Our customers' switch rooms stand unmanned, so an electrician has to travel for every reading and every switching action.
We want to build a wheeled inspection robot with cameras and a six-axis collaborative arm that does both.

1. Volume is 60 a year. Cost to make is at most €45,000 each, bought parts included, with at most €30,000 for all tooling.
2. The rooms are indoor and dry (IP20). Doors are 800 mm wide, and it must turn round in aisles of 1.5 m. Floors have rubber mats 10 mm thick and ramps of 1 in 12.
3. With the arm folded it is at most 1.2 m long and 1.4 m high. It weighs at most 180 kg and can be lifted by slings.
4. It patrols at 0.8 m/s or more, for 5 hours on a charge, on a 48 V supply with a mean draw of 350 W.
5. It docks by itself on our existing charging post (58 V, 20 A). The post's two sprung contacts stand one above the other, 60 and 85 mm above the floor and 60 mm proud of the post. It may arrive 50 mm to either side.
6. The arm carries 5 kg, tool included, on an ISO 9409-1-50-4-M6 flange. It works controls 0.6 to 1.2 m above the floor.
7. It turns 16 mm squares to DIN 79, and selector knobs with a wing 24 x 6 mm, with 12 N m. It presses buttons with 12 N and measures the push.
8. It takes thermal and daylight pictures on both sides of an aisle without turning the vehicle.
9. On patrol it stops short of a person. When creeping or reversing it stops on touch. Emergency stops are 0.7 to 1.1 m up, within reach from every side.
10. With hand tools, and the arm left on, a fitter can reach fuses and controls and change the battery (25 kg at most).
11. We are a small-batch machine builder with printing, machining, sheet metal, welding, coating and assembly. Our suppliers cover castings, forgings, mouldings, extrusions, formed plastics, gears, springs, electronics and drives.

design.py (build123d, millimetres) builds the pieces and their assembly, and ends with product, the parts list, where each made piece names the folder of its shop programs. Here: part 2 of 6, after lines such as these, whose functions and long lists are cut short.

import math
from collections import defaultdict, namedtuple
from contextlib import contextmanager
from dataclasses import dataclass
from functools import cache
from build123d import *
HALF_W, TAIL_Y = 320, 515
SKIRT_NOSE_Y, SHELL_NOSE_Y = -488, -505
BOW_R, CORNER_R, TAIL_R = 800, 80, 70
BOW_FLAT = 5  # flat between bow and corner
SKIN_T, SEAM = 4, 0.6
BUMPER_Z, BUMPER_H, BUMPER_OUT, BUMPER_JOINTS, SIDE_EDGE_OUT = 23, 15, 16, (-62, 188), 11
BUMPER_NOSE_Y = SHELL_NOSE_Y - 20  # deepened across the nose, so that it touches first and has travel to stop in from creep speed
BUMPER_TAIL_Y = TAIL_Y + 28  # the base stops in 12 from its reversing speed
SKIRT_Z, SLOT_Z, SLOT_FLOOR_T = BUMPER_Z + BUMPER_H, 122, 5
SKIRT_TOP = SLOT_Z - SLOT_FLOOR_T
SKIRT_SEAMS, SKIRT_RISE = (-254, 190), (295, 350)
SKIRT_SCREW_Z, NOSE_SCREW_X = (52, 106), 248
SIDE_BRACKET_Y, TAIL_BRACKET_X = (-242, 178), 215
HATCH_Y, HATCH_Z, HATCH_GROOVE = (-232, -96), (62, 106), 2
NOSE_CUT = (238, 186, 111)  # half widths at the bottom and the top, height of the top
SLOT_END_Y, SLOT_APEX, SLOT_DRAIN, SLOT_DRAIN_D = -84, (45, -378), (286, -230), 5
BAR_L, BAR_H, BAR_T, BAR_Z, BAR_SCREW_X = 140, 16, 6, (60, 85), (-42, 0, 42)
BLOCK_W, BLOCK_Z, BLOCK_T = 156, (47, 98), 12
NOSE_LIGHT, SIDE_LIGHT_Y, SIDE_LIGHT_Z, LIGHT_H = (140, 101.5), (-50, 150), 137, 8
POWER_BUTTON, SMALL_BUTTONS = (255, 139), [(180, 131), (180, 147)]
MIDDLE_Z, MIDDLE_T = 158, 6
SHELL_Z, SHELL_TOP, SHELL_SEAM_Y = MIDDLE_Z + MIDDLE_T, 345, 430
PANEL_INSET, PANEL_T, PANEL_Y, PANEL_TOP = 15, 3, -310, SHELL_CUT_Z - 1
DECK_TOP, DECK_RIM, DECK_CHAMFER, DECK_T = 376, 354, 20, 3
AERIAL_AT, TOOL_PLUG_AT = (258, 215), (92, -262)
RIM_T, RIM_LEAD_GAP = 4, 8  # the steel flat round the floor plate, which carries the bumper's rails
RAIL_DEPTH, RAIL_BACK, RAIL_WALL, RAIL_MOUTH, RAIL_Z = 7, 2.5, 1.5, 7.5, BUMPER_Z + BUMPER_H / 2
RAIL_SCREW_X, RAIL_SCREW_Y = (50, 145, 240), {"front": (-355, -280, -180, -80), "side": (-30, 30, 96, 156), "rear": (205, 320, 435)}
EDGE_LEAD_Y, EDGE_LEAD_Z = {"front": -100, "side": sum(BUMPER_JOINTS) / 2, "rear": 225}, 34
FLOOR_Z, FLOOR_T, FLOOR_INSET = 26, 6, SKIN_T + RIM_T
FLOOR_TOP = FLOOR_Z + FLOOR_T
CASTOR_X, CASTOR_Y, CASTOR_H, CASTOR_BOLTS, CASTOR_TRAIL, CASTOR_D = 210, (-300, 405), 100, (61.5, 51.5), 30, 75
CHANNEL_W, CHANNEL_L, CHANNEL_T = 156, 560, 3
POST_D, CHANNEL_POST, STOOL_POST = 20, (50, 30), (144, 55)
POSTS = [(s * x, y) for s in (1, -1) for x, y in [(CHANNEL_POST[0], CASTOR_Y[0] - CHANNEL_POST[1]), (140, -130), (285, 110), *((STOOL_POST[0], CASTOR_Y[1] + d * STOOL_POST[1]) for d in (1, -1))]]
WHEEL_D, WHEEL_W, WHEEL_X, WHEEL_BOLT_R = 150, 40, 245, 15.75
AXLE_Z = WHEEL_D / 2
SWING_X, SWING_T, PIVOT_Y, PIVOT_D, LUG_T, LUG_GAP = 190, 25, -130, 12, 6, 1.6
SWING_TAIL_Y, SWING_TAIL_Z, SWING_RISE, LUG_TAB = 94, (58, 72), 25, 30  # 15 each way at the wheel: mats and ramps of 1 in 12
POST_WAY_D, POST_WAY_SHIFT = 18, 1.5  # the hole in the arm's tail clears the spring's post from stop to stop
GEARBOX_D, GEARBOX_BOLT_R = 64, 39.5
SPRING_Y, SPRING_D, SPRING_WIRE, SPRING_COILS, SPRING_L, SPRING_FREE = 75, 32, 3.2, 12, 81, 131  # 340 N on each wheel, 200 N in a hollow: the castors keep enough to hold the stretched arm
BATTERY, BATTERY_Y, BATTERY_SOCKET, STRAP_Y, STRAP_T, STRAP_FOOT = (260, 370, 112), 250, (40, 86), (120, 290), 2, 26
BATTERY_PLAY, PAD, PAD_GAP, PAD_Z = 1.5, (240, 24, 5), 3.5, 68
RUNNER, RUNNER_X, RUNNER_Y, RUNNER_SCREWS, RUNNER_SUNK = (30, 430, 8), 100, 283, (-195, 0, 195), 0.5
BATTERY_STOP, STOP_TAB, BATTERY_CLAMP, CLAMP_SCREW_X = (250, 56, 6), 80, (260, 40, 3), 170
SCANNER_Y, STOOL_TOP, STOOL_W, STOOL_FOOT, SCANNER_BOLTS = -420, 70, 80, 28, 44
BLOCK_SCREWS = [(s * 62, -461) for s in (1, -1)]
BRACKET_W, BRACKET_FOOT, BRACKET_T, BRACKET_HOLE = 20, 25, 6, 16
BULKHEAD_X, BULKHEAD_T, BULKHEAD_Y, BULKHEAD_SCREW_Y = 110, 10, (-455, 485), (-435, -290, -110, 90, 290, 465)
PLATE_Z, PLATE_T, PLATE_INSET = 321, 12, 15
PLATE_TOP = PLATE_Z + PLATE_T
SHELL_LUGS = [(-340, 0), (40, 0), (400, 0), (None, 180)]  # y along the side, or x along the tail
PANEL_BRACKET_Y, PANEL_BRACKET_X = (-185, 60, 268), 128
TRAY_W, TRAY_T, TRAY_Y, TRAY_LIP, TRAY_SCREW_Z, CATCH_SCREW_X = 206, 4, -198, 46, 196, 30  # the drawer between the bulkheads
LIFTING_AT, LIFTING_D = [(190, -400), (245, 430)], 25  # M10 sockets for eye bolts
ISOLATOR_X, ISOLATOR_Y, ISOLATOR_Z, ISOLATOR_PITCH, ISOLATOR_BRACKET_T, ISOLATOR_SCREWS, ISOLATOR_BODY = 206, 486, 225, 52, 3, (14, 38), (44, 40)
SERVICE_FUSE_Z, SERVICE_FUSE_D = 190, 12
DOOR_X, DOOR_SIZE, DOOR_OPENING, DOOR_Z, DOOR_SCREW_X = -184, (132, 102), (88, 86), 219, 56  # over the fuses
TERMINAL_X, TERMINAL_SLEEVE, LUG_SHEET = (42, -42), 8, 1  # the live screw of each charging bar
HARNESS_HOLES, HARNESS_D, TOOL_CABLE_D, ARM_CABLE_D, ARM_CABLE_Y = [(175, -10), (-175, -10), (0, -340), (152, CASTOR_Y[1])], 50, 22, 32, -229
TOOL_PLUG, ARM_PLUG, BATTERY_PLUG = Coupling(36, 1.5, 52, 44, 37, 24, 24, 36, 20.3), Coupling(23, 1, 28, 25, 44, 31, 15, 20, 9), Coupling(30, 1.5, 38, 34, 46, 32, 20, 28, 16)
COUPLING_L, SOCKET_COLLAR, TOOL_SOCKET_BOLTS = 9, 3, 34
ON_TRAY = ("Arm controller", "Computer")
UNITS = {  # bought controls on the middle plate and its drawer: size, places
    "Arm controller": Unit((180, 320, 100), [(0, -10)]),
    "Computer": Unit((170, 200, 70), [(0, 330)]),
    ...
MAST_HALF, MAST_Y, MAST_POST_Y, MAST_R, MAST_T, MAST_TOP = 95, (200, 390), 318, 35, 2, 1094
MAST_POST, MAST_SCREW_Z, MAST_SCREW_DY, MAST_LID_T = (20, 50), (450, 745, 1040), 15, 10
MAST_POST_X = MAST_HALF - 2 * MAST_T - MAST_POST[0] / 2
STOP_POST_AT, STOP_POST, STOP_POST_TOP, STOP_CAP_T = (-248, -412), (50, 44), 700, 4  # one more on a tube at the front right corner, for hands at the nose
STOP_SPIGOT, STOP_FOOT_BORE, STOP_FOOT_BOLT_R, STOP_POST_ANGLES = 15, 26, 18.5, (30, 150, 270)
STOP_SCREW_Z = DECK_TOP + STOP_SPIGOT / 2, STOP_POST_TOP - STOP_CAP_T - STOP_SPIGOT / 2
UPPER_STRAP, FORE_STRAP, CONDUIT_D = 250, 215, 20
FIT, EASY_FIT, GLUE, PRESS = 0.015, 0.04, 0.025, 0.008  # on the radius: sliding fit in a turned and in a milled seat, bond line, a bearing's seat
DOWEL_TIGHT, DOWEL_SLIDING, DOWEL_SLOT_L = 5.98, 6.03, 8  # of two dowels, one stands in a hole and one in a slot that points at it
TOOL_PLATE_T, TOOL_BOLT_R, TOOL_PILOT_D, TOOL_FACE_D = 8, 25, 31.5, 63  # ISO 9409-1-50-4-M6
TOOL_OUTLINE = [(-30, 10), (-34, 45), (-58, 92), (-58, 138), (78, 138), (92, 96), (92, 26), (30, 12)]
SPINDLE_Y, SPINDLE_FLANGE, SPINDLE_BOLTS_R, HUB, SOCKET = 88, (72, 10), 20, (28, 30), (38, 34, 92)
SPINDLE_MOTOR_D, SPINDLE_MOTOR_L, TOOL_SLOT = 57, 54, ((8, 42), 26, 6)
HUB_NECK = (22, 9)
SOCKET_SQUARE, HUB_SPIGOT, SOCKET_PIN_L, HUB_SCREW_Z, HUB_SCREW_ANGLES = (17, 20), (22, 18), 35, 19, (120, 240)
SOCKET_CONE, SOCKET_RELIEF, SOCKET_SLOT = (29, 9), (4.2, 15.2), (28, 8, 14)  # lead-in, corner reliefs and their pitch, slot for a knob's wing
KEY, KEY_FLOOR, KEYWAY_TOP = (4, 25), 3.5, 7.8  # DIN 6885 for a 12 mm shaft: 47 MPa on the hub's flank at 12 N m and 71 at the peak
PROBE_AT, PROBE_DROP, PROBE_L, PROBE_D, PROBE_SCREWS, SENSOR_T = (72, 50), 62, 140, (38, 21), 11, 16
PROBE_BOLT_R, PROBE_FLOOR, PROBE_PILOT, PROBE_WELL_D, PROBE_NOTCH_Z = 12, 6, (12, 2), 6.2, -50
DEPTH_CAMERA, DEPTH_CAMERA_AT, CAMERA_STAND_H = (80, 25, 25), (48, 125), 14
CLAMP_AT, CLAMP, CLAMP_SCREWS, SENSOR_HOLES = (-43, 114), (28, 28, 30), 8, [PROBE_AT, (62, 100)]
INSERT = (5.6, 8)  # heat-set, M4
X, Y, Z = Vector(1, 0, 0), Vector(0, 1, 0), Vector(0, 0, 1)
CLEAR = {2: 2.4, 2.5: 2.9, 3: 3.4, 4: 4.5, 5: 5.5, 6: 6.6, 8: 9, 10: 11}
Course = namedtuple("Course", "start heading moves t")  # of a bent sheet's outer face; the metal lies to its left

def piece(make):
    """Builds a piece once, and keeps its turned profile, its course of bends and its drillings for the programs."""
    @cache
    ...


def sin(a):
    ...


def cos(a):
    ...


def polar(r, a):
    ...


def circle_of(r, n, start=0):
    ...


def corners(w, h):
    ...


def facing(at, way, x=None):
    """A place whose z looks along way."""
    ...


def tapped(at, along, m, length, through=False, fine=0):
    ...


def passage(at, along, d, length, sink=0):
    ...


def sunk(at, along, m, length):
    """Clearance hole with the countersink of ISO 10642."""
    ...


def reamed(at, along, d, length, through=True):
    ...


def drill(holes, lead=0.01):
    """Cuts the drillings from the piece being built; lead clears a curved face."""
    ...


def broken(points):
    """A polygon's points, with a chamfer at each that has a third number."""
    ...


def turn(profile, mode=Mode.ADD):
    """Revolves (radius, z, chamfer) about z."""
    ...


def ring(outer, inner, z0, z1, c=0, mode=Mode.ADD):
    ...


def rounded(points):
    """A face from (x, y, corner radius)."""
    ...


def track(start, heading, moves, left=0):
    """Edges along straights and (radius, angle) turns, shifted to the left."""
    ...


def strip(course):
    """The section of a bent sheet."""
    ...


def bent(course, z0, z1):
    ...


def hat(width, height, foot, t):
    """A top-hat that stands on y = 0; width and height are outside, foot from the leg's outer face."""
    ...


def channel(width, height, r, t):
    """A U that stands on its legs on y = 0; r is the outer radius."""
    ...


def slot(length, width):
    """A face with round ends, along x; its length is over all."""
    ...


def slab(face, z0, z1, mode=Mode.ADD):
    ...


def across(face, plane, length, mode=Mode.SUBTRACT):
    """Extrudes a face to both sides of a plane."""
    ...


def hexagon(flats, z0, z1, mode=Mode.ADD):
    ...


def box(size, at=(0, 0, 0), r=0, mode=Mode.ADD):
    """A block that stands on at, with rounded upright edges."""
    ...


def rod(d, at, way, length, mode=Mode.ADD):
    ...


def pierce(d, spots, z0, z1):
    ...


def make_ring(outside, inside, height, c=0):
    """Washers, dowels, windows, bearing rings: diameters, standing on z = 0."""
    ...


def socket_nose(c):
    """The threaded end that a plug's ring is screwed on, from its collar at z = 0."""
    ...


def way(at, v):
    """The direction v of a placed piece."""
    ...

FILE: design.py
# ================================================================ tool head
@piece
def make_tool_plate():
    t = TOOL_PLATE_T
    with BuildPart() as plate:
        with BuildSketch() as outline:
            Circle(44)
            add(rounded(TOOL_OUTLINE))
            fillet(outline.vertices().filter_by(lambda v: v.Y > 1), 9)
        extrude(amount=t)
        pierce(TOOL_PILOT_D, [(0, 0)], 0, t)
        pierce(22, [(0, SPINDLE_Y)], 0, t)
        slab(Pos(*TOOL_SLOT[0]) * slot(*TOOL_SLOT[1:]), 0, t, Mode.SUBTRACT)
        drill([sunk((x, y, t), -Z, 6, t) for x, y in circle_of(TOOL_BOLT_R, 4, 45)] + [reamed((0, TOOL_BOLT_R, t), -Z, DOWEL_SLIDING, t)])
        drill([passage((x, SPINDLE_Y + y, t), -Z, CLEAR[4], t) for x, y in circle_of(SPINDLE_BOLTS_R, 4, 45)])
        drill([passage((x, y, t), -Z, CLEAR[4], t) for x, y in sensor_screws() + clamp_screws()] + [passage((x, y, t), -Z, CLEAR[3], t) for x, y in depth_camera_screws()])
        drill([passage((x, y, t), -Z, 8, t) for x, y in SENSOR_HOLES])
    return plate.part


def sensor_screws():
    return [(PROBE_AT[0], PROBE_AT[1] + s * PROBE_SCREWS) for s in (1, -1)]


def clamp_screws():
    return [(CLAMP_AT[0], CLAMP_AT[1] + s * CLAMP_SCREWS) for s in (1, -1)]


def depth_camera_screws():
    return [(DEPTH_CAMERA_AT[0] + s * 22.5, DEPTH_CAMERA_AT[1] + 3) for s in (1, -1)]


@piece
def make_spindle_flange():
    r, h = SPINDLE_FLANGE[0] / 2, SPINDLE_FLANGE[1]
    with BuildPart() as flange:
        turn([(10.5 - PRESS, 0, 0.3), (r, 0, 0.3), (r, h, 2), (8, h), (8, 5), (10.5 - PRESS, 5)])  # seat of a 6801
        drill([sunk((x, y, h), -Z, 4, h) for x, y in circle_of(SPINDLE_BOLTS_R, 4, 45)])
    return flange.part


@piece
def make_spindle_motor():
    with BuildPart() as case:
        r = SPINDLE_MOTOR_D / 2
        turn([(0, -SPINDLE_MOTOR_L), (r, -SPINDLE_MOTOR_L, 2), (r, -22), (r - 1.5, -22), (r - 1.5, 0, 0.5), (11 - FIT, 0), (11 - FIT, 3, 0.4), (6.1, 3), (6.1, -12), (8.2, -12), (8.2, -16.2), (0, -16.2)])
        pierce(4, circle_of(SPINDLE_BOLTS_R, 4, 45), -9, 0)
    return case.part


SPINDLE_TOP, SHAFT_IN_HUB = TOOL_PLATE_T + SPINDLE_FLANGE[1] + 1, KEY[1] + 4


@piece
def make_spindle_shaft():
    with BuildPart() as shaft:
        turn([(0, -16), (8, -16), (8, -12.2), (6, -12.2), (6, SPINDLE_TOP + SHAFT_IN_HUB, 0.5), (0, SPINDLE_TOP + SHAFT_IN_HUB)])
        add(KEY_AT * make_key(), mode=Mode.SUBTRACT)
    return shaft.part


KEY_AT = Plane((KEY_FLOOR, 0, SPINDLE_TOP + SHAFT_IN_HUB / 2), Z, X).location


@piece
def make_key():
    width, length = KEY
    with BuildPart() as key:
        with BuildSketch():
            SlotOverall(length, width)
        extrude(amount=width)
    return key.part


@piece
def make_socket_hub():
    (d, h), (neck, low), (spigot, length), relief = HUB, HUB_NECK, HUB_SPIGOT, KEYWAY_TOP + 0.45  # the broach passes the relief
    with BuildPart() as hub:
        turn([(6 + FIT, 0, 0.4), (neck / 2, 0, 0.5), (neck / 2, low), (d / 2, low, 1), (d / 2, h, 0.5), (spigot / 2 - EASY_FIT, h), (spigot / 2 - EASY_FIT, h + length, 0.5), (relief, h + length, 0.4), (relief, h), (6 + FIT, h)])
        box((KEYWAY_TOP, KEY[0] + 2 * FIT, h), (KEYWAY_TOP / 2, 0, 0), mode=Mode.SUBTRACT)  # keyway
        drill([tapped((*polar(d / 2, a), HUB_SCREW_Z), (*polar(-1, a), 0), 6, 9, True) for a in HUB_SCREW_ANGLES])  # the set screws stand clear of its flanks
        drill([reamed((0, spigot / 2, h + length / 2), -Y, DOWEL_SLIDING, spigot)])
    return hub.part


@piece
def make_socket():
    (low, high, h), (spigot, length), (square, deep), (mouth, cone) = SOCKET, HUB_SPIGOT, SOCKET_SQUARE, SOCKET_CONE
    with BuildPart() as socket:
        turn([(0, 0), (low / 2, 0, 1), (low / 2, h / 2), (high / 2, h, 1), (mouth / 2, h), (square / 2 - 0.5, h - cone), (0, h - cone)])
        box((square, square, deep), (0, 0, h - deep), mode=Mode.SUBTRACT)  # takes a switch's 16 mm square, DIN 79; the cone finds it from 3 mm aside
        pierce(SOCKET_RELIEF[0], corners(SOCKET_RELIEF[1], SOCKET_RELIEF[1]), h - deep, h)
        slab(slot(*SOCKET_SLOT[:2]), h - SOCKET_SLOT[2], h, Mode.SUBTRACT)  # takes a selector knob's wing
        turn([(0, 0), (spigot / 2 + 0.4, 0), (spigot / 2, 0.4), (spigot / 2, length + 1), (0, length + 1)], Mode.SUBTRACT)  # sits on the hub's spigot
        drill([reamed((0, low / 2, length / 2), -Y, DOWEL_TIGHT, low)])  # a cross pin carries the torque
    return socket.part


@piece
def make_probe():
    (root, tip), bend, bolts = PROBE_D, 26, circle_of(PROBE_BOLT_R, 4, 45)
    with BuildPart() as probe:
        with BuildLine() as path:
            FilletPolyline((0, 0, -SENSOR_T), (0, 0, -PROBE_DROP), (bend + 4, 0, -PROBE_DROP), radius=bend)
        sweep(Face(Wire.make_circle(root / 2, Plane.XY.offset(-SENSOR_T))), path.line)
        rows = [(bend + 4, 0, root), (bend + 24, 1, root - 5), (PROBE_L - 50, 6, tip + 3), (PROBE_L - tip / 2, 11, tip)]
        loft([Face(Wire.make_circle(d / 2, Plane((x, 0, rise - PROBE_DROP), z_dir=X))) for x, rise, d in rows])
        with Locations((rows[-1][0], 0, rows[-1][1] - PROBE_DROP)):
            Sphere(tip / 2 - 0.05, rotation=(0, 90, 0))
        ring(PROBE_PILOT[0] / 2 - 0.2, 0, -SENSOR_T - 1, PROBE_PILOT[1] - SENSOR_T - 0.4, 0.4)  # it hangs on the sensor's measuring face alone
        pierce(CLEAR[3], bolts, -SENSOR_T - PROBE_FLOOR, -SENSOR_T)
        pierce(PROBE_WELL_D, bolts, -PROBE_DROP - root, -SENSOR_T - PROBE_FLOOR)
        for a in (135, 225):  # the wells in the bend's back end in open notches
            slab(Rot(0, 0, a) * Pos(PROBE_BOLT_R + root / 4, 0) * slot(root / 2 + PROBE_WELL_D, PROBE_WELL_D), -PROBE_DROP - root, PROBE_NOTCH_Z, Mode.SUBTRACT)
    return probe.part


@piece
def make_force_sensor():  # its fixed face is z = 0, its measuring face looks down, each with its own tapped holes
    with BuildPart() as sensor:
        ring(PROBE_D[0] / 2 + 1, 0, -SENSOR_T, 0, 1)
        pierce(4, [(0, s * PROBE_SCREWS) for s in (1, -1)], -9, 0)
        pierce(3, circle_of(PROBE_BOLT_R, 4, 45), -SENSOR_T, 7 - SENSOR_T)
        pierce(PROBE_PILOT[0], [(0, 0)], -SENSOR_T, PROBE_PILOT[1] - SENSOR_T)
    return sensor.part


@piece
def make_conduit_clamp():  # hangs under the tool plate
    w, d, h = CLAMP
    with BuildPart() as clamp:
        across(rounded([(-w / 2, 0), (-w / 2, -h - 6, 13), (w / 2, -h - 6, 13), (w / 2, 0)]), Plane.XZ, d / 2, Mode.ADD)
        rod(CONDUIT_D - 1.6, (0, -d / 2, w / 2 - h - 6), Y, d, Mode.SUBTRACT)
        rod(CONDUIT_D + 0.3, (0, -d / 2, w / 2 - h - 6), Y, d - 1.6, Mode.SUBTRACT)  # the lip that is left snaps into the conduit's last corrugation
        pierce(INSERT[0] - 0.06, [(0, s * CLAMP_SCREWS) for s in (1, -1)], -INSERT[1] - 1, 0)
    return clamp.part


@piece
def make_camera_stand():
    with BuildPart() as stand:
        box((58, 20, CAMERA_STAND_H), (0, 3, 0), 4)
        pierce(CLEAR[3], [(x - DEPTH_CAMERA_AT[0], y - DEPTH_CAMERA_AT[1]) for x, y in depth_camera_screws()], 0, CAMERA_STAND_H)
    return stand.part


@piece
def make_depth_camera():
    w, d, h = DEPTH_CAMERA
    with BuildPart() as camera:
        box((w, d, h), r=d / 2 - 1)
        chamfer(camera.edges().group_by(Axis.Z)[-1], 1.5)
        pierce(8, [(x, 0) for x in (-26, -8, 8, 26)], h - 1, h)
        for x in range(-24, 25, 12):  # vents
            box((7, 2, 4), (x, -d / 2, h - 8), mode=Mode.SUBTRACT)
        pierce(3, [(s * 22.5, 3) for s in (1, -1)], 0, 5)
    return camera.part


# ================================================================ base
BOW_ANGLE = math.degrees(math.asin((HALF_W - CORNER_R) / math.hypot(BOW_R - CORNER_R, BOW_FLAT)) - math.atan2(BOW_FLAT, BOW_R - CORNER_R))


def nose_course(nose, y, inset=0, t=SKIN_T):
    """Round the nose, from y on one side to y on the other."""
    side = y - (nose + BOW_R - (BOW_R - CORNER_R) * cos(BOW_ANGLE) + BOW_FLAT * sin(BOW_ANGLE))
    corner = (CORNER_R - inset, 90 - BOW_ANGLE)
    return Course((inset - HALF_W, y), -90, [side, corner, BOW_FLAT, (BOW_R - inset, 2 * BOW_ANGLE), BOW_FLAT, corner, side], t)


def tail_course(y, inset=0, t=SKIN_T):
    side, corner = TAIL_Y - TAIL_R - y, (TAIL_R - inset, 90)
    return Course((HALF_W - inset, y), 90, [side, corner, 2 * (HALF_W - TAIL_R), corner, side], t)


def plan(nose, inset=0):
    front, rear = nose_course(nose, TAIL_Y - TAIL_R, inset), tail_course(0, inset)
    return Face(Wire(track(front.start, front.heading, front.moves + rear.moves[1:-1])))


def bow_course(inset, half_angle, t, lead=0):
    r = BOW_R - inset
    start = Vector(*polar(r, -90 - half_angle)) + Vector(0, SKIRT_NOSE_Y + BOW_R) - Vector(*polar(lead, -half_angle))
    return Course((start.X, start.Y), -half_angle, [lead] * bool(lead) + [(r, 2 * half_angle)] + [lead] * bool(lead), t)


def on_bow(x, z, inset=0, nose=SKIRT_NOSE_Y):
    """The place on the bow at x, looking outward, with its y up."""
    a = math.degrees(math.asin(x / BOW_R))
    out = Vector(*polar(1, a - 90))
    return facing(Vector(0, nose + BOW_R, z) + out * (BOW_R - inset), out, Z.cross(out))


def cut_bow(outline, nose):
    """Cuts an outline (x, z) through the bow, square to its face."""
    ends = [Plane.XZ.offset(r - nose - BOW_R).location * outline.transform_geometry(Matrix([[r / BOW_R, 0, 0, 0], [0, 1, 0, 0], [0, 0, 1, 0], [0, 0, 0, 1]])) for r in (BOW_R + 10, BOW_R - 70)]
    add(Solid.make_loft([e.outer_wire() for e in ends], ruled=True), mode=Mode.SUBTRACT)


def brackets():
    """Each skirt bracket's place: the outer heel of the angle, x pointing inward."""
    bow = [on_bow(s * NOSE_SCREW_X, FLOOR_TOP, 2 * SKIN_T + 0.07) for s in (1, -1)]
    return ([facing(at.position, Z, -way(at, Z)) for at in bow] + [facing((s * (HALF_W - SKIN_T), y, FLOOR_TOP), Z, -s * X) for s in (1, -1) for y in SIDE_BRACKET_Y]
            + [facing((s * TAIL_BRACKET_X, TAIL_Y - SKIN_T, FLOOR_TOP), Z, -Y) for s in (1, -1)])


def strap_screws():
    return [(s * (BATTERY[0] / 2 + BATTERY_PLAY + STRAP_T + 17), y) for s in (1, -1) for y in STRAP_Y]


def runner_screws():
    return [(s * RUNNER_X, RUNNER_Y + y) for s in (1, -1) for y in RUNNER_SCREWS]


def stool_screws():
    return [(s * (STOOL_W / 2 + 19), SCANNER_Y) for s in (1, -1)]


SPRING_X = SWING_X + SWING_T / 2
BATTERY_Z = FLOOR_TOP + RUNNER[2]
BATTERY_COUPLING = facing((BATTERY_SOCKET[0], BATTERY[1] / 2 + SOCKET_COLLAR, BATTERY_SOCKET[1]), Y, X)
STOP_Y, CLAMP_Y = (BATTERY_Y + s * (BATTERY[1] / 2 + PAD_GAP) for s in (-1, 1))  # the faces that carry the pads
STOOL_BACK = CASTOR_Y[1] + CHANNEL_W / 2
LUG_X = SWING_X - LUG_GAP - LUG_T, SWING_X + SWING_T + LUG_GAP
STRAP_UNDER = BATTERY_Z + BATTERY[2] + BATTERY_PLAY


@piece
def make_floor_plate():
    with BuildPart() as plate:
        slab(plan(SKIRT_NOSE_Y, FLOOR_INSET), FLOOR_Z, FLOOR_TOP)
        pierce(142, [(s * CASTOR_X, y) for s in (1, -1) for y in CASTOR_Y], FLOOR_Z, FLOOR_TOP)
        for s in (1, -1):
            outline = [(176, -62, 8), (220, -62, 4), (220, -78, 4), (276, -78, 8), (276, 78, 8), (220, 78, 4), (220, 62, 4), (176, 62, 8),  # the wheel comes out downward
                       (176, 28, 4), (18, 28, 8), (18, -34, 8), (176, -34, 4)]  # its motor dips through
            slab(rounded([(s * x, y, r) for x, y, r in outline]), FLOOR_Z, FLOOR_TOP, Mode.SUBTRACT)
            for x in LUG_X:
                box((LUG_T + 0.3, LUG_TAB + 0.3, FLOOR_T), (s * (x + LUG_T / 2), PIVOT_Y, FLOOR_Z), mode=Mode.SUBTRACT)
        pierce(POST_D + 0.3, POSTS, FLOOR_Z, FLOOR_TOP)  # posts and lugs stand in the plate for welding, and the posts place the channels
        pierce(CLEAR[6], [(s * SPRING_X, SPRING_Y) for s in (1, -1)], FLOOR_Z, FLOOR_TOP)
        box((2 * (RUNNER_X - RUNNER[0]), BATTERY[1] - 100, FLOOR_T), (0, BATTERY_Y, FLOOR_Z), 20, Mode.SUBTRACT)  # air for the battery
        box((STOP_TAB + 0.3, BATTERY_STOP[2] + 0.3, FLOOR_T), (0, STOP_Y - BATTERY_STOP[2] / 2, FLOOR_Z), mode=Mode.SUBTRACT)
        feet = [(at * Pos(BRACKET_HOLE, 0)).position for at in brackets()]
        for m, spots in [(4, [(p.X, p.Y) for p in feet] + BLOCK_SCREWS + runner_screws()), (5, stool_screws()), (6, strap_screws())]:
            drill([tapped((x, y, FLOOR_TOP), -Z, m, FLOOR_T, True) for x, y in spots])
    return plate.part


@piece
def make_castor_channel():  # its length along z, its legs on y = 0
    height = CASTOR_H + CHANNEL_T - FLOOR_TOP
    with BuildPart() as part:
        bent(channel(CHANNEL_W, height, 2 * CHANNEL_T, CHANNEL_T), -CHANNEL_L / 2, CHANNEL_L / 2)
        for s in (1, -1):
            for along, over in corners(*CASTOR_BOLTS):
                rod(CLEAR[8], (over, height, s * CASTOR_X + along), -Y, CHANNEL_T, Mode.SUBTRACT)
            rod(POST_D + 0.4, (CHANNEL_POST[1], height, s * CHANNEL_POST[0]), -Y, CHANNEL_T, Mode.SUBTRACT)
    return part.part


@piece
def make_castor_stool():  # one for each rear castor, so that the battery slides out between them; z outward
    height, (x, y) = CASTOR_H + CHANNEL_T - FLOOR_TOP, STOOL_POST
    with BuildPart() as stool:
        bent(channel(CHANNEL_W, height, 2 * CHANNEL_T, CHANNEL_T), x, CHANNEL_L / 2)
        for along, over in corners(*CASTOR_BOLTS):
            rod(CLEAR[8], (over, height, CASTOR_X + along), -Y, CHANNEL_T, Mode.SUBTRACT)
        for s in (1, -1):
            rod(POST_D + 0.2, (s * y, height, x), -Y, CHANNEL_T, Mode.SUBTRACT)
        drill([tapped((s * CHANNEL_W / 2, PAD_Z - FLOOR_TOP, CLAMP_SCREW_X), -s * X, 5, CHANNEL_T, True) for s in (1, -1)])
    return stool.part


@piece
def make_chassis_post():
    with BuildPart() as post:
        ring(POST_D / 2, 0, FLOOR_Z, MIDDLE_Z)
        drill([tapped((0, 0, MIDDLE_Z), -Z, 8, 16)])
    return post.part


@piece
def make_pivot_lug():
    h = AXLE_Z - FLOOR_TOP
    with BuildPart() as lug:
        slab(rounded([(-26, -h), (26, -h), (13, 15, 12), (-13, 15, 12)]), 0, LUG_T)
        box((LUG_TAB, FLOOR_T, LUG_T), (0, -h - FLOOR_T / 2, 0))
        drill([reamed((0, 0, LUG_T), -Z, PIVOT_D + 0.03, LUG_T)])  # in line, after welding
    return lug.part


@piece
def make_wheel_arm():  # x toward the tail, y up, from the axle
    low, high = (z - AXLE_Z for z in SWING_TAIL_Z)
    with BuildPart() as arm:
        with BuildSketch() as outline:
            Circle(48)
            with Locations((PIVOT_Y, 0)):
                Circle(16)
            Polygon((PIVOT_Y, -16), (0, -30), (0, 30), (PIVOT_Y, 16), align=None)
            Polygon((0, low), (SWING_TAIL_Y, low), (SWING_TAIL_Y, high), (0, high), align=None)
            fillet(outline.vertices().filter_by(lambda v: abs(math.hypot(v.X, v.Y) - 48) < 0.01 and abs(v.Y) > 1), 10)
        extrude(amount=SWING_T)
        pierce(GEARBOX_D + 2 * FIT, [(0, 0)], 0, SWING_T)
        drill([reamed((PIVOT_Y, 0, SWING_T), -Z, PIVOT_D + 2, SWING_T)] + [passage((x, y, SWING_T), -Z, CLEAR[5], SWING_T) for x, y in circle_of(GEARBOX_BOLT_R, 4, 45)])
        drill([passage((SPRING_Y + POST_WAY_SHIFT, high, SWING_T / 2), -Y, POST_WAY_D, high - low)])
    return arm.part


@piece
def make_pivot_bush():
    with BuildPart() as bush:
        turn([(PIVOT_D / 2 + 0.02, -1), (10, -1), (10, 0), (PIVOT_D / 2 + 1, 0), (PIVOT_D / 2 + 1, 11, 0.3), (PIVOT_D / 2 + 0.02, 11)])
    return bush.part


PIVOT_L = SWING_T + 2 * (LUG_GAP + LUG_T)


@piece
def make_pivot_bolt():
    with BuildPart() as bolt:
        turn([(0, -PIVOT_L - 16), (5, -PIVOT_L - 16, 0.8), (5, -PIVOT_L + 0.2), (PIVOT_D / 2, -PIVOT_L + 0.2, 0.3), (PIVOT_D / 2, 0), (9, 0), (9, 9, 0.6), (0, 9)])
        hexagon(6, 4, 9, Mode.SUBTRACT)
    return bolt.part


SPRING_TOP = SWING_TAIL_Z[1] + SPRING_L
POST_STOP_D = 22


@piece
def make_spring_post():  # its shoulder ends the arm's travel
    stop = SWING_TAIL_Z[1] + SWING_RISE
    with BuildPart() as post:
        turn([(0, FLOOR_TOP), (6, FLOOR_TOP, 0.3), (6, stop), (POST_STOP_D / 2, stop), (POST_STOP_D / 2, SPRING_TOP), (SPRING_D / 2, SPRING_TOP), (SPRING_D / 2, SPRING_TOP + 4, 0.5), (0, SPRING_TOP + 4)])
        drill([tapped((0, 0, FLOOR_TOP), Z, 6, 16)])
    return post.part


def make_wheel_spring():
    return make_ring(SPRING_D, SPRING_D - 2 * SPRING_WIRE, SPRING_L)


WHEEL_SEAT = WHEEL_X - SWING_X - 12


@piece
def make_wheel_drive():  # z outward from the arm's inner face
    with BuildPart() as case:
        turn([(0, -62), (GEARBOX_D / 2, -62), (GEARBOX_D / 2, -8), (45, -8), (45, 0, 0.5), (GEARBOX_D / 2, 0), (GEARBOX_D / 2, SWING_T + 4, 0.8), (20.1, SWING_T + 4), (20.1, 14), (23.2, 14), (23.2, 8), (0, 8)])
        box((60, 60, 80), (0, 0, -142), 8)
        ring(28, 0, -168, -142, 2)  # brake and encoder
        box((24, 14, 24), (0, 36, -130), 2)
        pierce(5, circle_of(GEARBOX_BOLT_R, 4, 45), -8, 0)
    return case.part


@piece
def make_wheel_flange():
    with BuildPart() as flange:
        turn([(0, 8.2), (23, 8.2), (23, 13.8), (20, 13.8), (20, WHEEL_SEAT, 0.4), (0, WHEEL_SEAT)])
        pierce(5, circle_of(WHEEL_BOLT_R, 6), WHEEL_SEAT - 12, WHEEL_SEAT)
    return flange.part

@piece
def make_wheel():
    z0, z1, r = WHEEL_X - SWING_X - WHEEL_W / 2, WHEEL_X - SWING_X + WHEEL_W / 2, WHEEL_D / 2
    with BuildPart() as wheel:
        turn([(6, WHEEL_SEAT), (20 + FIT, WHEEL_SEAT), (20 + FIT, WHEEL_SEAT - 3, 0.4), (r - 22, WHEEL_SEAT - 3), (r - 18, z0), (r, z0, 3), (r, z1, 3), (r - 18, z1), (r - 22, WHEEL_SEAT + 10), (6, WHEEL_SEAT + 10)])
        pierce(CLEAR[5], circle_of(WHEEL_BOLT_R, 6), WHEEL_SEAT, WHEEL_SEAT + 10)
    return wheel.part


CASTOR_AXLE = Vector(0, CASTOR_TRAIL, CASTOR_D / 2 - CASTOR_H)


@piece
def make_castor_plate():
    with BuildPart() as plate:
        box((77, 67, 2.5), (0, 0, -2.5), 6)
        pierce(8.2, corners(*CASTOR_BOLTS), -2.5, 0)
        turn([(0, -16.5), (7.4, -16.5), (7.4, -14.2), (5, -14.2), (5, -6.8), (22, -6.8), (18, -2.5), (0, -2.5)])
    return plate.part


@piece
def make_castor_fork():
    with BuildPart() as fork:
        side = rounded([(-22, -11.5), (-22, -20), (22, -72, 6), (42, -72, 6), (25, -11.5)])
        across(side, Plane.YZ, 18.5, Mode.ADD)
        box((32, 120, 70), (0, 0, -84), mode=Mode.SUBTRACT)
        ring(25, 0, -11.5, -7, 1)
        pierce(10.2, [(0, 0)], -15, 0)
        rod(8, CASTOR_AXLE - X * 18.5, X, 37)
        for s in (1, -1):
            rod(13, CASTOR_AXLE + X * s * 18.5, X * s, 5)
    return fork.part


@piece
def make_castor_wheel():
    with BuildPart() as wheel:
        turn([(4.1, -15.8), (9, -15.8), (9, -5), (27, -5), (29, -12.5), (CASTOR_D / 2, -12.5, 3), (CASTOR_D / 2, 12.5, 3), (29, 12.5), (27, 5), (9, 5), (9, 15.8), (4.1, 15.8)])
    return wheel.part


@piece
def make_battery():  # its handle and its keyed socket look toward the tail
    back, r = BATTERY[1] / 2, BATTERY_PLUG.ring / 2
    with BuildPart() as pack:
        box(BATTERY, r=6)
        chamfer(pack.edges().group_by(Axis.Z)[-1], 3)
        slab(Pos(-50, back) * strip(channel(110, 34, 12, 8)), BATTERY_SOCKET[1] - 6, BATTERY_SOCKET[1] + 6)
        section = broken([(0, -SOCKET_COLLAR), (r, -SOCKET_COLLAR), (r, 0), *socket_nose(BATTERY_PLUG)])
        add(Solid.revolve(Face(Wire.make_polygon([(a, 0, z) for a, z in section])), 360, Axis.Z).moved(BATTERY_COUPLING))
    return pack.part


@piece
def make_battery_strap():
    with BuildPart() as strap:
        bent(hat(BATTERY[0] + 2 * (BATTERY_PLAY + STRAP_T), STRAP_UNDER + STRAP_T - FLOOR_TOP, STRAP_FOOT, STRAP_T), -15, 15)
        for x, _ in strap_screws()[::2]:
            rod(CLEAR[6], (x, 0, 0), Y, STRAP_T, Mode.SUBTRACT)
    return strap.part


@piece
def make_battery_pad():  # squeezed by 30 %
    with BuildPart() as pad:
        box(PAD, r=3)
    return pad.part


@piece
def make_battery_runner():  # it lifts the pack over the bumper
    with BuildPart() as runner:
        box(RUNNER, r=5)
        drill([passage((0, y, RUNNER[2]), -Z, CLEAR[4], RUNNER[2], 2.24 * 4 + 2 * RUNNER_SUNK) for y in RUNNER_SCREWS])
    return runner.part


@piece
def make_battery_stop():  # drawn flat
    w, h, t = BATTERY_STOP
    with BuildPart() as stop:
        slab(rounded([(-w / 2, 0), (w / 2, 0), (w / 2, h, 6), (-w / 2, h, 6)]), 0, t)
        box((STOP_TAB, FLOOR_T, t), (0, -FLOOR_T / 2, 0))
    return stop.part


@piece
def make_battery_clamp():  # screwed to the stools from behind, it presses the pack against its stop
    w, h, t = BATTERY_CLAMP
    with BuildPart() as clamp:
        bent(hat(w, STOOL_BACK + t - CLAMP_Y, CLAMP_SCREW_X + 12 - w / 2, t), -h / 2, h / 2)
        for s in (1, -1):
            across(Pos(s * CLAMP_SCREW_X, 0) * slot(CLEAR[5] + 3, CLEAR[5]), Plane.XZ, t)
    return clamp.part


@piece
def make_scanner_stool():
    height = STOOL_TOP - FLOOR_TOP
    with BuildPart() as stool:
        bent(hat(STOOL_W, height, STOOL_FOOT, 2), -28, 28)
        for x, _ in stool_screws():
            rod(CLEAR[5], (x, 0, 0), Y, 2, Mode.SUBTRACT)
        for x, z in corners(SCANNER_BOLTS, SCANNER_BOLTS):
            rod(CLEAR[4], (x, height, z), -Y, 2, Mode.SUBTRACT)
    return stool.part


@piece
def make_scanner():
    with BuildPart() as scanner:
        box((58, 58, SLOT_Z - 2 - STOOL_TOP), r=5)
        box((46, 46, 32), (0, 0, SLOT_Z - 2 - STOOL_TOP), 7)
        chamfer(scanner.edges().group_by(Axis.Z)[-1], 2)
        pierce(4, corners(SCANNER_BOLTS, SCANNER_BOLTS), 0, 8)
    return scanner.part


BLOCK_Y = SKIRT_NOSE_Y + BAR_T


@piece
def make_contact_block():
    back = BLOCK_Y + BLOCK_T
    with BuildPart() as block:
        box((BLOCK_W, BLOCK_T, BLOCK_Z[1] - BLOCK_Z[0]), (0, BLOCK_Y + BLOCK_T / 2, BLOCK_Z[0]), 1)
        across(rounded([(back - 5, FLOOR_TOP), (back + 16, FLOOR_TOP), (back + 16, FLOOR_TOP + 6), (back + 2, FLOOR_TOP + 6, 2), (back + 2, BLOCK_Z[0] + 4), (back - 5, BLOCK_Z[0] + 4)]), Plane.YZ, BLOCK_W / 2 - 2, Mode.ADD)  # foot
        pierce(CLEAR[4], BLOCK_SCREWS, FLOOR_TOP, FLOOR_TOP + 6)
        for z, live in zip(BAR_Z, TERMINAL_X):
            for x in BAR_SCREW_X:
                rod(TERMINAL_SLEEVE + 0.4 if x == live else CLEAR[4], (x, BLOCK_Y, z), Y, BLOCK_T, Mode.SUBTRACT)
    return block.part


@piece
def make_cable_lug():
    with BuildPart() as lug:
        slab(Pos(4, 0) * slot(17, 9), 0, LUG_SHEET)
        rod(6, (9, 0, 3), X, 9)
        pierce(4.3, [(0, 0)], 0, LUG_SHEET)
    return lug.part


@piece
def make_charging_bar():
    with BuildPart() as bar:
        box((BAR_L, BAR_H, BAR_T))
        drill([sunk((x, 0, BAR_T), -Z, 4, BAR_T) for x in BAR_SCREW_X])
    return bar.part


@piece
def make_skirt_bracket():
    t, h = BRACKET_T, SKIRT_TOP - FLOOR_TOP
    with BuildPart() as bracket:
        across(rounded([(0, 0), (BRACKET_FOOT, 0), (BRACKET_FOOT, t), (t, t), (t, h), (0, h)]), Plane.XZ, BRACKET_W / 2, Mode.ADD)
        drill([passage((BRACKET_HOLE, 0, 0), Z, CLEAR[4], t)] + [tapped((0, 0, z - FLOOR_TOP), X, 4, t, True) for z in SKIRT_SCREW_Z])
    return bracket.part


RAIL_FACE = SKIN_T - RAIL_DEPTH


def edge_course(stretch, inset, t):
    """Along the front or the rear stretch of the bumper, or the one between them on the +x side."""
    y0, y1 = BUMPER_JOINTS
    return {"front": nose_course(SKIRT_NOSE_Y, y0, inset, t), "side": Course((HALF_W - inset, y0 + 1), 90, [y1 - y0 - 2], t), "rear": tail_course(y1, inset, t)}[stretch]


def edge_band(stretch, outer, inner, height, mode=Mode.ADD):
    slab(strip(edge_course(stretch, outer, inner - outer)), RAIL_Z - height / 2, RAIL_Z + height / 2, mode)


def rail_screws(stretch):
    """(point on the rim's face, way outward) of each screw, on both sides."""
    spots = [(Vector(s * (HALF_W - SKIN_T), y, RAIL_Z), s * X) for s in (1, -1) for y in RAIL_SCREW_Y[stretch]]
    if stretch != "side":
        edges = track(*edge_course(stretch, SKIN_T, 0)[:3])
        end = edges[len(edges) // 2]
        spots += [(end @ f + Z * RAIL_Z, (end % f).cross(Z)) for f in (0.5 + s * x / end.length for s in (1, -1) for x in RAIL_SCREW_X)]
    return spots


@piece
def make_floor_rim(stretch):
    sense = -1 if stretch == "front" else 1
    y = EDGE_LEAD_Y["side"] + sense * RIM_LEAD_GAP / 2
    with BuildPart() as rim:
        bent(nose_course(SKIRT_NOSE_Y, y, SKIN_T, RIM_T) if stretch == "front" else tail_course(y, SKIN_T, RIM_T), BUMPER_Z, SKIRT_Z)
        for at in brackets()[2:]:
            box((BRACKET_W + 2, BRACKET_W + 2, BUMPER_H), tuple(at.position), mode=Mode.SUBTRACT)
        box((4 * RIM_T, RIM_LEAD_GAP, BUMPER_H), (HALF_W - SKIN_T, EDGE_LEAD_Y[stretch], FLOOR_TOP), mode=Mode.SUBTRACT)
        drill([tapped(p, -out, 3, RIM_T, True) for p, out in rail_screws(stretch) + rail_screws("side") if sense * (p.Y - y) > 0], lead=0.1)
    return rim.part


@piece
def make_edge_rail(stretch):  # a C that is open outward; its screws lie under the rubber's foot
    with BuildPart() as rail:
        edge_band(stretch, RAIL_FACE, SKIN_T, BUMPER_H)
        edge_band(stretch, RAIL_FACE + RAIL_WALL, SKIN_T - RAIL_BACK, BUMPER_H - 2 * RAIL_WALL, Mode.SUBTRACT)
        edge_band(stretch, RAIL_FACE - 1, 0, RAIL_MOUTH, Mode.SUBTRACT)
        drill([passage(p + out * (RAIL_BACK + 0.1), -out, CLEAR[3], RAIL_BACK + 0.1, 2.24 * 3 + 0.2) for p, out in rail_screws(stretch)], lead=0.1)
        rod(4, (HALF_W, EDGE_LEAD_Y[stretch], EDGE_LEAD_Z), -X, SKIN_T, Mode.SUBTRACT)
    return rail.part


@piece
def make_safety_edge(stretch):
    y0, y1 = BUMPER_JOINTS
    outline, ends = {"front": (plan(BUMPER_NOSE_Y + BUMPER_OUT, -BUMPER_OUT), [(y0, -Y)]), "side": (plan(SKIRT_NOSE_Y, -SIDE_EDGE_OUT), [(y0 + 1, Y), (y1 - 1, -Y), (0, X)]),
                     "rear": (Pos(0, BUMPER_TAIL_Y - TAIL_Y - BUMPER_OUT) * plan(SKIRT_NOSE_Y, -BUMPER_OUT), [(y1, Y)])}[stretch]
    with BuildPart() as edge:
        slab(outline, BUMPER_Z, SKIRT_Z)
        fillet(edge.edges().filter_by(Axis.Z, reverse=True), 7)
        for y, side in ends:
            split(bisect_by=Plane((0, y, 0), z_dir=side))
        slab(plan(SKIRT_NOSE_Y, RAIL_FACE), BUMPER_Z, SKIRT_Z, Mode.SUBTRACT)
        edge_band(stretch, RAIL_FACE - 1, 0, RAIL_MOUTH)  # the foot that snaps into the rail
        edge_band(stretch, RAIL_FACE + RAIL_WALL, SKIN_T - RAIL_BACK - 0.3, BUMPER_H - 2 * RAIL_WALL - 0.4)
    return edge.part


def nose_screw_holes():
    for s in (1, -1):
        at = on_bow(s * NOSE_SCREW_X, SKIRT_SCREW_Z[0], -1)
        rod(CLEAR[4], at.position, -way(at, Z), 2 * SKIN_T + 2, Mode.SUBTRACT)


@piece
def make_nose_skirt():
    low, high, top = NOSE_CUT
    course = nose_course(SKIRT_NOSE_Y, SKIRT_SEAMS[0] - SEAM)
    with BuildPart() as skirt:
        bent(course, SKIRT_Z, SKIRT_TOP)
        k = (low - high) / (top - SKIRT_Z)
        cut_bow(rounded([(-low - 18 - 5 * k, SKIRT_Z - 5), (low + 18 + 5 * k, SKIRT_Z - 5), (high + 10, top, 35), (-high - 10, top, 35)]), SKIRT_NOSE_Y)
        nose_screw_holes()
        for corner, f in zip(track(*course[:3])[1::4], (0.75, 0.25)):  # a slot low in each corner
            out = (corner % f).cross(Z)
            across(Face(Wire(track((-7, -2.5), 0, [14, (2.5, 180), 14, (2.5, 180)]))), Plane(corner @ f + Z * (SKIRT_Z + 20), Z.cross(out), out), 8)
    return skirt.part


@piece
def make_nose_insert():
    w, (z0, z1) = BLOCK_W / 2 + 1.5, BLOCK_Z
    with BuildPart() as insert:
        bent(bow_course(SKIN_T, BOW_ANGLE, SKIN_T, BOW_FLAT), SKIRT_Z, SKIRT_TOP)
        cut_bow(rounded([(-w, z0 - 1, 1), (w, z0 - 1, 1), (w, z1 + 1, 1), (-w, z1 + 1, 1)]), SKIRT_NOSE_Y)
        nose_screw_holes()
        at = on_bow(NOSE_LIGHT[0] - 15, NOSE_LIGHT[1] + LIGHT_H / 2)  # for the light's lead
        rod(5, at.position, -way(at, Z), 10, Mode.SUBTRACT)
    return insert.part


@piece
def make_nose_light():
    with BuildPart() as light:
        bent(bow_course(SKIN_T - 3.5, math.degrees(math.asin(NOSE_LIGHT[0] / BOW_R)), 3.5), NOSE_LIGHT[1], NOSE_LIGHT[1] + LIGHT_H)
    return light.part


def side_screws():
    return [(SIDE_BRACKET_Y[0], SKIRT_SCREW_Z[0]), *((SIDE_BRACKET_Y[1], z) for z in SKIRT_SCREW_Z)]


def hatch_line(hand, grow=0):
    (y0, y1), (z0, z1) = HATCH_Y, HATCH_Z
    return rounded([(hand * y, z, 4 + grow) for y, z in [(y0 - grow, z0 - grow), (y1 + grow, z0 - grow), (y1 + grow, z1 + grow), (y0 - grow, z1 + grow)]])


@piece
def make_side_skirt(hand):  # drawn flat, its outer face up; hand 1 for the +x side
    y0, y1 = SKIRT_SEAMS
    with BuildPart() as skirt:
        slab(rounded([(hand * y, z) for y, z in [(y0, SKIRT_Z), (y1, SKIRT_Z), (y1, SLOT_Z), (SLOT_END_Y + SEAM, SLOT_Z), (SLOT_END_Y + SEAM, SKIRT_TOP), (y0, SKIRT_TOP)]]), 0, SKIN_T)
        pierce(CLEAR[4], [(hand * y, z) for y, z in side_screws()], 0, SKIN_T)
        slab(hatch_line(hand, HATCH_GROOVE / 2) - hatch_line(hand, -HATCH_GROOVE / 2), SKIN_T - 1, SKIN_T, Mode.SUBTRACT)
    return skirt.part


@piece
def make_side_insert(controls):  # drawn flat
    y, low = SIDE_BRACKET_Y[1], SLOT_Z - 14
    with BuildPart() as insert:
        notch = [(y - 12, low), (y - 12, SKIRT_TOP + 1), (y + 12, SKIRT_TOP + 1), (y + 12, low)]  # round the bracket
        slab(rounded([(SLOT_END_Y + SEAM, low), *notch, (SKIRT_RISE[1] + 12, low), (SKIRT_RISE[1] + 12, MIDDLE_Z - 0.5), (SLOT_END_Y + SEAM, MIDDLE_Z - 0.5)]), 0, SKIN_T)
        pierce(5, [(SIDE_LIGHT_Y[1] - 12, SIDE_LIGHT_Z)], 0, SKIN_T)
        if controls:
            pierce(19.2, [POWER_BUTTON], 0, SKIN_T)
            pierce(8.2, SMALL_BUTTONS, 0, SKIN_T)
    return insert.part


@piece
def make_side_light():
    with BuildPart() as light:
        box((SIDE_LIGHT_Y[1] - SIDE_LIGHT_Y[0], LIGHT_H, 3.5), r=3)
    return light.part


@piece
def make_panel_switch(thread, collar, height, depth):
    with BuildPart() as switch:
        turn([(0, -depth), (thread / 2 - 0.8, -depth), (thread / 2 - 0.8, -12), (thread / 2, -12), (thread / 2, 0), (collar / 2, 0), (collar / 2, 2, 0.8), (collar / 2 - 2.5, 2), (collar / 2 - 2.5, height, 0.4), (0, height)])
    return switch.part


@piece
def make_stop_button():
    with BuildPart() as button:
        turn([(0, -47), (10.5, -47), (10.5, -14), (11, -14), (11, 0), (14.75, 0), (14.75, 11, 1), (9, 11), (9, 20), (20, 20, 1), (20, 39, 7), (0, 39)])
    return button.part


ISOLATOR_SPOTS = ISOLATOR_X - ISOLATOR_PITCH / 2, ISOLATOR_X + ISOLATOR_PITCH / 2  # the isolator, and the socket that charges a flat battery


def isolator_screws():
    return [(ISOLATOR_X + s * ISOLATOR_SCREWS[1], ISOLATOR_Y - ISOLATOR_SCREWS[0]) for s in (1, -1)]


@piece
def make_isolator_bracket():  # from its heel: x pointing inward, y up
    t, height = ISOLATOR_BRACKET_T, ISOLATOR_Z - SHELL_Z + 24
    with BuildPart() as bracket:
        bent(Course((0, height), -90, [height - 2 * t, (2 * t, 90), 32 - 2 * t], t), -ISOLATOR_PITCH, ISOLATOR_PITCH)
        for s in (1, -1):
            rod(22.3, (0, ISOLATOR_Z - SHELL_Z, s * ISOLATOR_PITCH / 2), X, t, Mode.SUBTRACT)  # IEC 60947-5-1
            rod(CLEAR[4], (ISOLATOR_SCREWS[0], 0, s * ISOLATOR_SCREWS[1]), Y, t, Mode.SUBTRACT)
        rod(SERVICE_FUSE_D + 0.3, (0, SERVICE_FUSE_Z - SHELL_Z, 0), X, t, Mode.SUBTRACT)
    return bracket.part


@piece
def make_isolator():  # its body behind z = 0, its key in front
    d, length = ISOLATOR_BODY
    with BuildPart() as switch:
        turn([(0, -length), (d / 2, -length, 2), (d / 2, 0), (11, 0), (11, 14, 0.8), (6, 14), (6, 19), (0, 19)])
        box((5, 20, 14), (0, 0, 18), 2)
    return switch.part


def door_brackets():
    return [facing((DOOR_X + s * DOOR_SCREW_X, TAIL_Y - PANEL_INSET - PANEL_T, SHELL_Z), Z, -Y) for s in (1, -1)]


def door_screws():
    """(x, z) from the door's middle."""
    return [(s * DOOR_SCREW_X, z - FLOOR_TOP + SHELL_Z - DOOR_Z) for s in (1, -1) for z in SKIRT_SCREW_Z]


@piece
def make_fuse_door():  # drawn flat
    with BuildPart() as door:
        box((*DOOR_SIZE, PANEL_T), r=6)
        pierce(CLEAR[4], door_screws(), 0, PANEL_T)
    return door.part


@piece
def make_tail_skirt():
    y0, y1 = SKIRT_RISE
    with BuildPart() as skirt:
        bent(tail_course(SKIRT_SEAMS[1] + SEAM), SKIRT_Z, MIDDLE_Z - 0.5)
        k = (y1 - y0) / (MIDDLE_Z - SLOT_Z)
        across(rounded([(0, SLOT_Z), (y0, SLOT_Z, 30), (y1 + 5 * k, MIDDLE_Z + 5), (0, MIDDLE_Z + 5)]), Plane.YZ, HALF_W + 1)
        for x, z in [(s * TAIL_BRACKET_X, z) for s in (1, -1) for z in SKIRT_SCREW_Z]:
            rod(CLEAR[4], (x, TAIL_Y, z), -Y, SKIN_T, Mode.SUBTRACT)
    return skirt.part


@piece
def make_slot_floor():
    x, y = SLOT_APEX
    with BuildPart() as floor:
        slab(plan(SKIRT_NOSE_Y), SKIRT_TOP, SLOT_Z)
        fillet(floor.edges().group_by(Axis.Z)[-1], 4)
        behind = [(HALF_W + 1, TAIL_Y + 1), (HALF_W + 1, SLOT_END_Y - 1), (HALF_W - 24, SLOT_END_Y - 1), (x - 8, y + 12)]
        slab(rounded(behind + [(-a, b) for a, b in behind[::-1]]), SKIRT_TOP, SLOT_Z, Mode.SUBTRACT)
        box((62, 102, SLOT_FLOOR_T), (0, SCANNER_Y + 20, SKIRT_TOP), 6, Mode.SUBTRACT)  # open to the rear, so that the nose draws off past the scanner
        pierce(SLOT_DRAIN_D, [(s * SLOT_DRAIN[0], SLOT_DRAIN[1]) for s in (1, -1)], SKIRT_TOP, SLOT_Z)
    return floor.part


@piece
def make_slot_wall():
    (x, y), r = SLOT_APEX, 20
    run, rise = HALF_W - SKIN_T - 1 - x, SLOT_END_Y - 3 - y
    a = math.degrees(math.atan2(rise, run))
    cut = r * math.tan(math.radians(a / 2))
    wing = math.hypot(run, rise) - cut
    with BuildPart() as wall:
        bent(Course((-x - run, y + rise), -a, [wing, (r, a), 2 * (x - cut), (r, a), wing], 3), SLOT_Z + SEAM, MIDDLE_Z)
    return wall.part


def unit_screws(name, at=(0, 0)):
    w, d, _ = UNITS[name].size
    return [(at[0] + x, at[1] + y) for x, y in (corners(w - 16, d + 14) if w > 120 else [(0, d / 2 + 7), (0, -d / 2 - 7)])]


@piece
def make_unit(name):
    """A bought control on its mounting plate, with ribs on top and a socket at each end."""
    w, d, h = UNITS[name].size
    with BuildPart() as unit:
        box((w, d + 28, 3), r=4)
        box((w, d, h), r=3)
        for k in range(int(w // 14) if w >= 70 else 0):
            box((6, d - 16, 6), (14 * k - 7 * (w // 14 - 1), 0, h - 6), mode=Mode.SUBTRACT)
        for s in (1, -1):
            box((w * 0.7, 2, 12), (0, s * (d / 2 + 1), 12))
        pierce(CLEAR[4], unit_screws(name), 0, 3)
    return unit.part


@piece
def make_fuse_block():  # its blade fuses look at the door, and its leads leave by the other side in two rows
    w, d, h = UNITS["Main fuse"].size
    with BuildPart() as block:
        box((w, d + 28, 3), r=4)
        box((w, d, h), r=3)
        for z in (12, 42):
            box((w - 12, 2, 16), (0, -d / 2 - 1, z))
        for x in (s * (11 + 9 * k) for s in (1, -1) for k in range(4)):
            box((5, 9, 19), (x, d / 2 + 4, h - 28), 1)
        pierce(CLEAR[4], unit_screws("Main fuse"), 0, 3)
    return block.part


def control_screws(on_tray):
    return [p for name, unit in UNITS.items() if (name in ON_TRAY) == on_tray for at in unit.at for p in unit_screws(name, at)]


@piece
def make_control_tray():  # x toward the tail, y up; its lip is screwed to the bulkheads' ends
    r, back, ear = 2.5 * TRAY_T, BULKHEAD_Y[1] + TRAY_T, BULKHEAD_X + 7
    with BuildPart() as tray:
        bent(Course((TRAY_Y, SHELL_Z), 0, [back - r - TRAY_Y, (r, 90), TRAY_LIP - r], TRAY_T), -ear, ear)
        for z in (-ear, TRAY_W / 2):
            box((2 * back + 2, 2 * (r + 2 * TRAY_T), ear - TRAY_W / 2), (0, SHELL_Z, z), mode=Mode.SUBTRACT)
        for s in (1, -1):
            rod(CLEAR[5], (back, TRAY_SCREW_Z, s * BULKHEAD_X), -X, TRAY_T, Mode.SUBTRACT)
        drill([sunk((y, SHELL_Z, x), Y, 4, TRAY_T) for x, y in control_screws(True)])
    return tray.part


def catch_screws():
    return [(s * CATCH_SCREW_X, TRAY_Y - 10) for s in (1, -1)]


@piece
def make_tray_catch():  # the tray's front edge runs under it
    gap = TRAY_T + 0.4
    with BuildPart() as catch:
        across(Pos(TRAY_Y, SHELL_Z) * rounded([(-20, 0), (-1, 0), (-1, gap), (6, gap), (11, gap + 2.5), (11, 10), (-20, 10)]), Plane.YZ, CATCH_SCREW_X + 10, Mode.ADD)
        pierce(CLEAR[4], catch_screws(), SHELL_Z, SHELL_Z + 10)
    return catch.part


def panel_brackets(hand):
    """Those that a dark panel is screwed to from outside; on the -x side, the door's two hold its tail."""
    inset = PANEL_INSET + PANEL_T
    return [facing((hand * (HALF_W - inset), y, SHELL_Z), Z, -hand * X) for y in PANEL_BRACKET_Y] + [facing((PANEL_BRACKET_X, TAIL_Y - inset, SHELL_Z), Z, -Y)] * (hand > 0)


def upper_brackets():
    return door_brackets() + panel_brackets(1) + panel_brackets(-1)


PANEL_SCREWS = [(-PANEL_T, 0, z - FLOOR_TOP) for z in SKIRT_SCREW_Z]


@piece
def make_middle_plate():
    with BuildPart() as plate:
        slab(plan(SHELL_NOSE_Y), MIDDLE_Z, SHELL_Z)
        for size, name in zip([(130, 250), (120, 150)], ON_TRAY):  # under the controls
            box((*size, MIDDLE_T), (*UNITS[name].at[0], MIDDLE_Z), 15, Mode.SUBTRACT)
        for s in (1, -1):  # the wheels rise into these
            box((WHEEL_W + 10, 84, MIDDLE_T), (s * WHEEL_X, 0, MIDDLE_Z), 8, Mode.SUBTRACT)
        pierce(HARNESS_D, HARNESS_HOLES, MIDDLE_Z, SHELL_Z)
        pierce(CLEAR[8], POSTS, MIDDLE_Z, SHELL_Z)
        drill([sunk((s * BULKHEAD_X, y, MIDDLE_Z), Z, 5, MIDDLE_T) for s in (1, -1) for y in BULKHEAD_SCREW_Y])
        spots = control_screws(False) + catch_screws() + isolator_screws() + [tuple((at * Pos(BRACKET_HOLE, 0)).position)[:2] for at in upper_brackets()]
        drill([tapped((x, y, MIDDLE_Z), Z, 4, MIDDLE_T, True) for x, y in spots])
    return plate.part


@piece
def make_bulkhead():  # drawn flat: x toward the tail, y up
    (y0, y1), ys = BULKHEAD_Y, BULKHEAD_SCREW_Y
    with BuildPart() as wall:
        slab(rounded([(y0, SHELL_Z), (y1, SHELL_Z), (y1, PLATE_Z), (y0, PLATE_Z)]), 0, BULKHEAD_T)
        for a, b in zip(ys, ys[1:]):
            box((b - a - 44, PLATE_Z - SHELL_Z - 48, BULKHEAD_T), ((a + b) / 2, (SHELL_Z + PLATE_Z) / 2 + 4, 0), 22, Mode.SUBTRACT)
        drill([tapped((y, z, BULKHEAD_T / 2), along, 5, 16) for y in ys for z, along in [(SHELL_Z, Y), (PLATE_Z, -Y)]] + [tapped((y1, TRAY_SCREW_Z, BULKHEAD_T / 2), -X, 5, 14)])
    return wall.part


def shell_lugs():
    """Each lug's place on the shell's inner face at the deck plate's top, x pointing inward."""
    return [facing((s * (HALF_W - SKIN_T), y, PLATE_TOP), Z, -s * X) if x == 0 else facing((s * x, TAIL_Y - SKIN_T, PLATE_TOP), Z, -Y) for y, x in SHELL_LUGS for s in (1, -1)]


def mast_screws():
    return [(s * MAST_POST_X, MAST_POST_Y + d * MAST_SCREW_DY) for s in (1, -1) for d in (1, -1)]


def tool_socket_screws():
    return [(TOOL_PLUG_AT[0] + x, TOOL_PLUG_AT[1] + y) for x, y in corners(TOOL_SOCKET_BOLTS, TOOL_SOCKET_BOLTS)]


def lifting_points():
    return [(s * x, y) for s in (1, -1) for x, y in LIFTING_AT]


@piece
def make_lifting_socket():  # flush with the deck; it takes an eye bolt DIN 580 M10
    with BuildPart() as socket:
        ring(LIFTING_D / 2, 0, PLATE_TOP, DECK_TOP)
        drill([tapped((0, 0, PLATE_TOP), Z, 10, 15), tapped((0, 0, DECK_TOP), -Z, 10, 19)])
    return socket.part


def stop_post_screws(r, z):
    """(point, way inward) of the screws that hold a spigot in the stop post's end."""
    return [((*polar(r, a), z), (*polar(-1, a), 0)) for a in STOP_POST_ANGLES]


@piece
def make_stop_foot():  # flush with the deck, with a spigot for the post, so that the deck cover comes off once the post is drawn
    outer, spigot, bore, top = STOP_POST[0] / 2, STOP_POST[1] / 2 - EASY_FIT, STOP_FOOT_BORE / 2, DECK_TOP + STOP_SPIGOT
    with BuildPart() as foot:
        turn([(bore, PLATE_TOP), (outer, PLATE_TOP, 0.5), (outer, DECK_TOP), (spigot, DECK_TOP), (spigot, top, 0.5), (bore, top, 0.5)])
        drill([tapped((x, y, PLATE_TOP), Z, 5, 12) for x, y in circle_of(STOP_FOOT_BOLT_R, 4, 45)])
        drill([tapped(p, inward, 4, 10, True) for p, inward in stop_post_screws(spigot, STOP_SCREW_Z[0])])
    return foot.part


@piece
def make_stop_post():
    outer, inner = STOP_POST[0] / 2, STOP_POST[1] / 2
    with BuildPart() as post:
        ring(outer, inner, DECK_TOP, STOP_POST_TOP - STOP_CAP_T, 0.4)
        drill([passage(p, inward, CLEAR[4], 4) for z in STOP_SCREW_Z for p, inward in stop_post_screws(outer, z)])
    return post.part


@piece
def make_stop_cap():  # its hole is to IEC 60947-5-1
    outer, spigot, low = STOP_POST[0] / 2, STOP_POST[1] / 2 - EASY_FIT, STOP_POST_TOP - STOP_CAP_T
    with BuildPart() as cap:
        turn([(11.15, low), (spigot - 3.3, low), (spigot - 3.3, low - STOP_SPIGOT), (spigot, low - STOP_SPIGOT, 0.5), (spigot, low), (outer, low), (outer, STOP_POST_TOP, 1), (11.15, STOP_POST_TOP)])
        drill([tapped(p, inward, 4, 4, True) for p, inward in stop_post_screws(spigot, STOP_SCREW_Z[1])])
    return cap.part
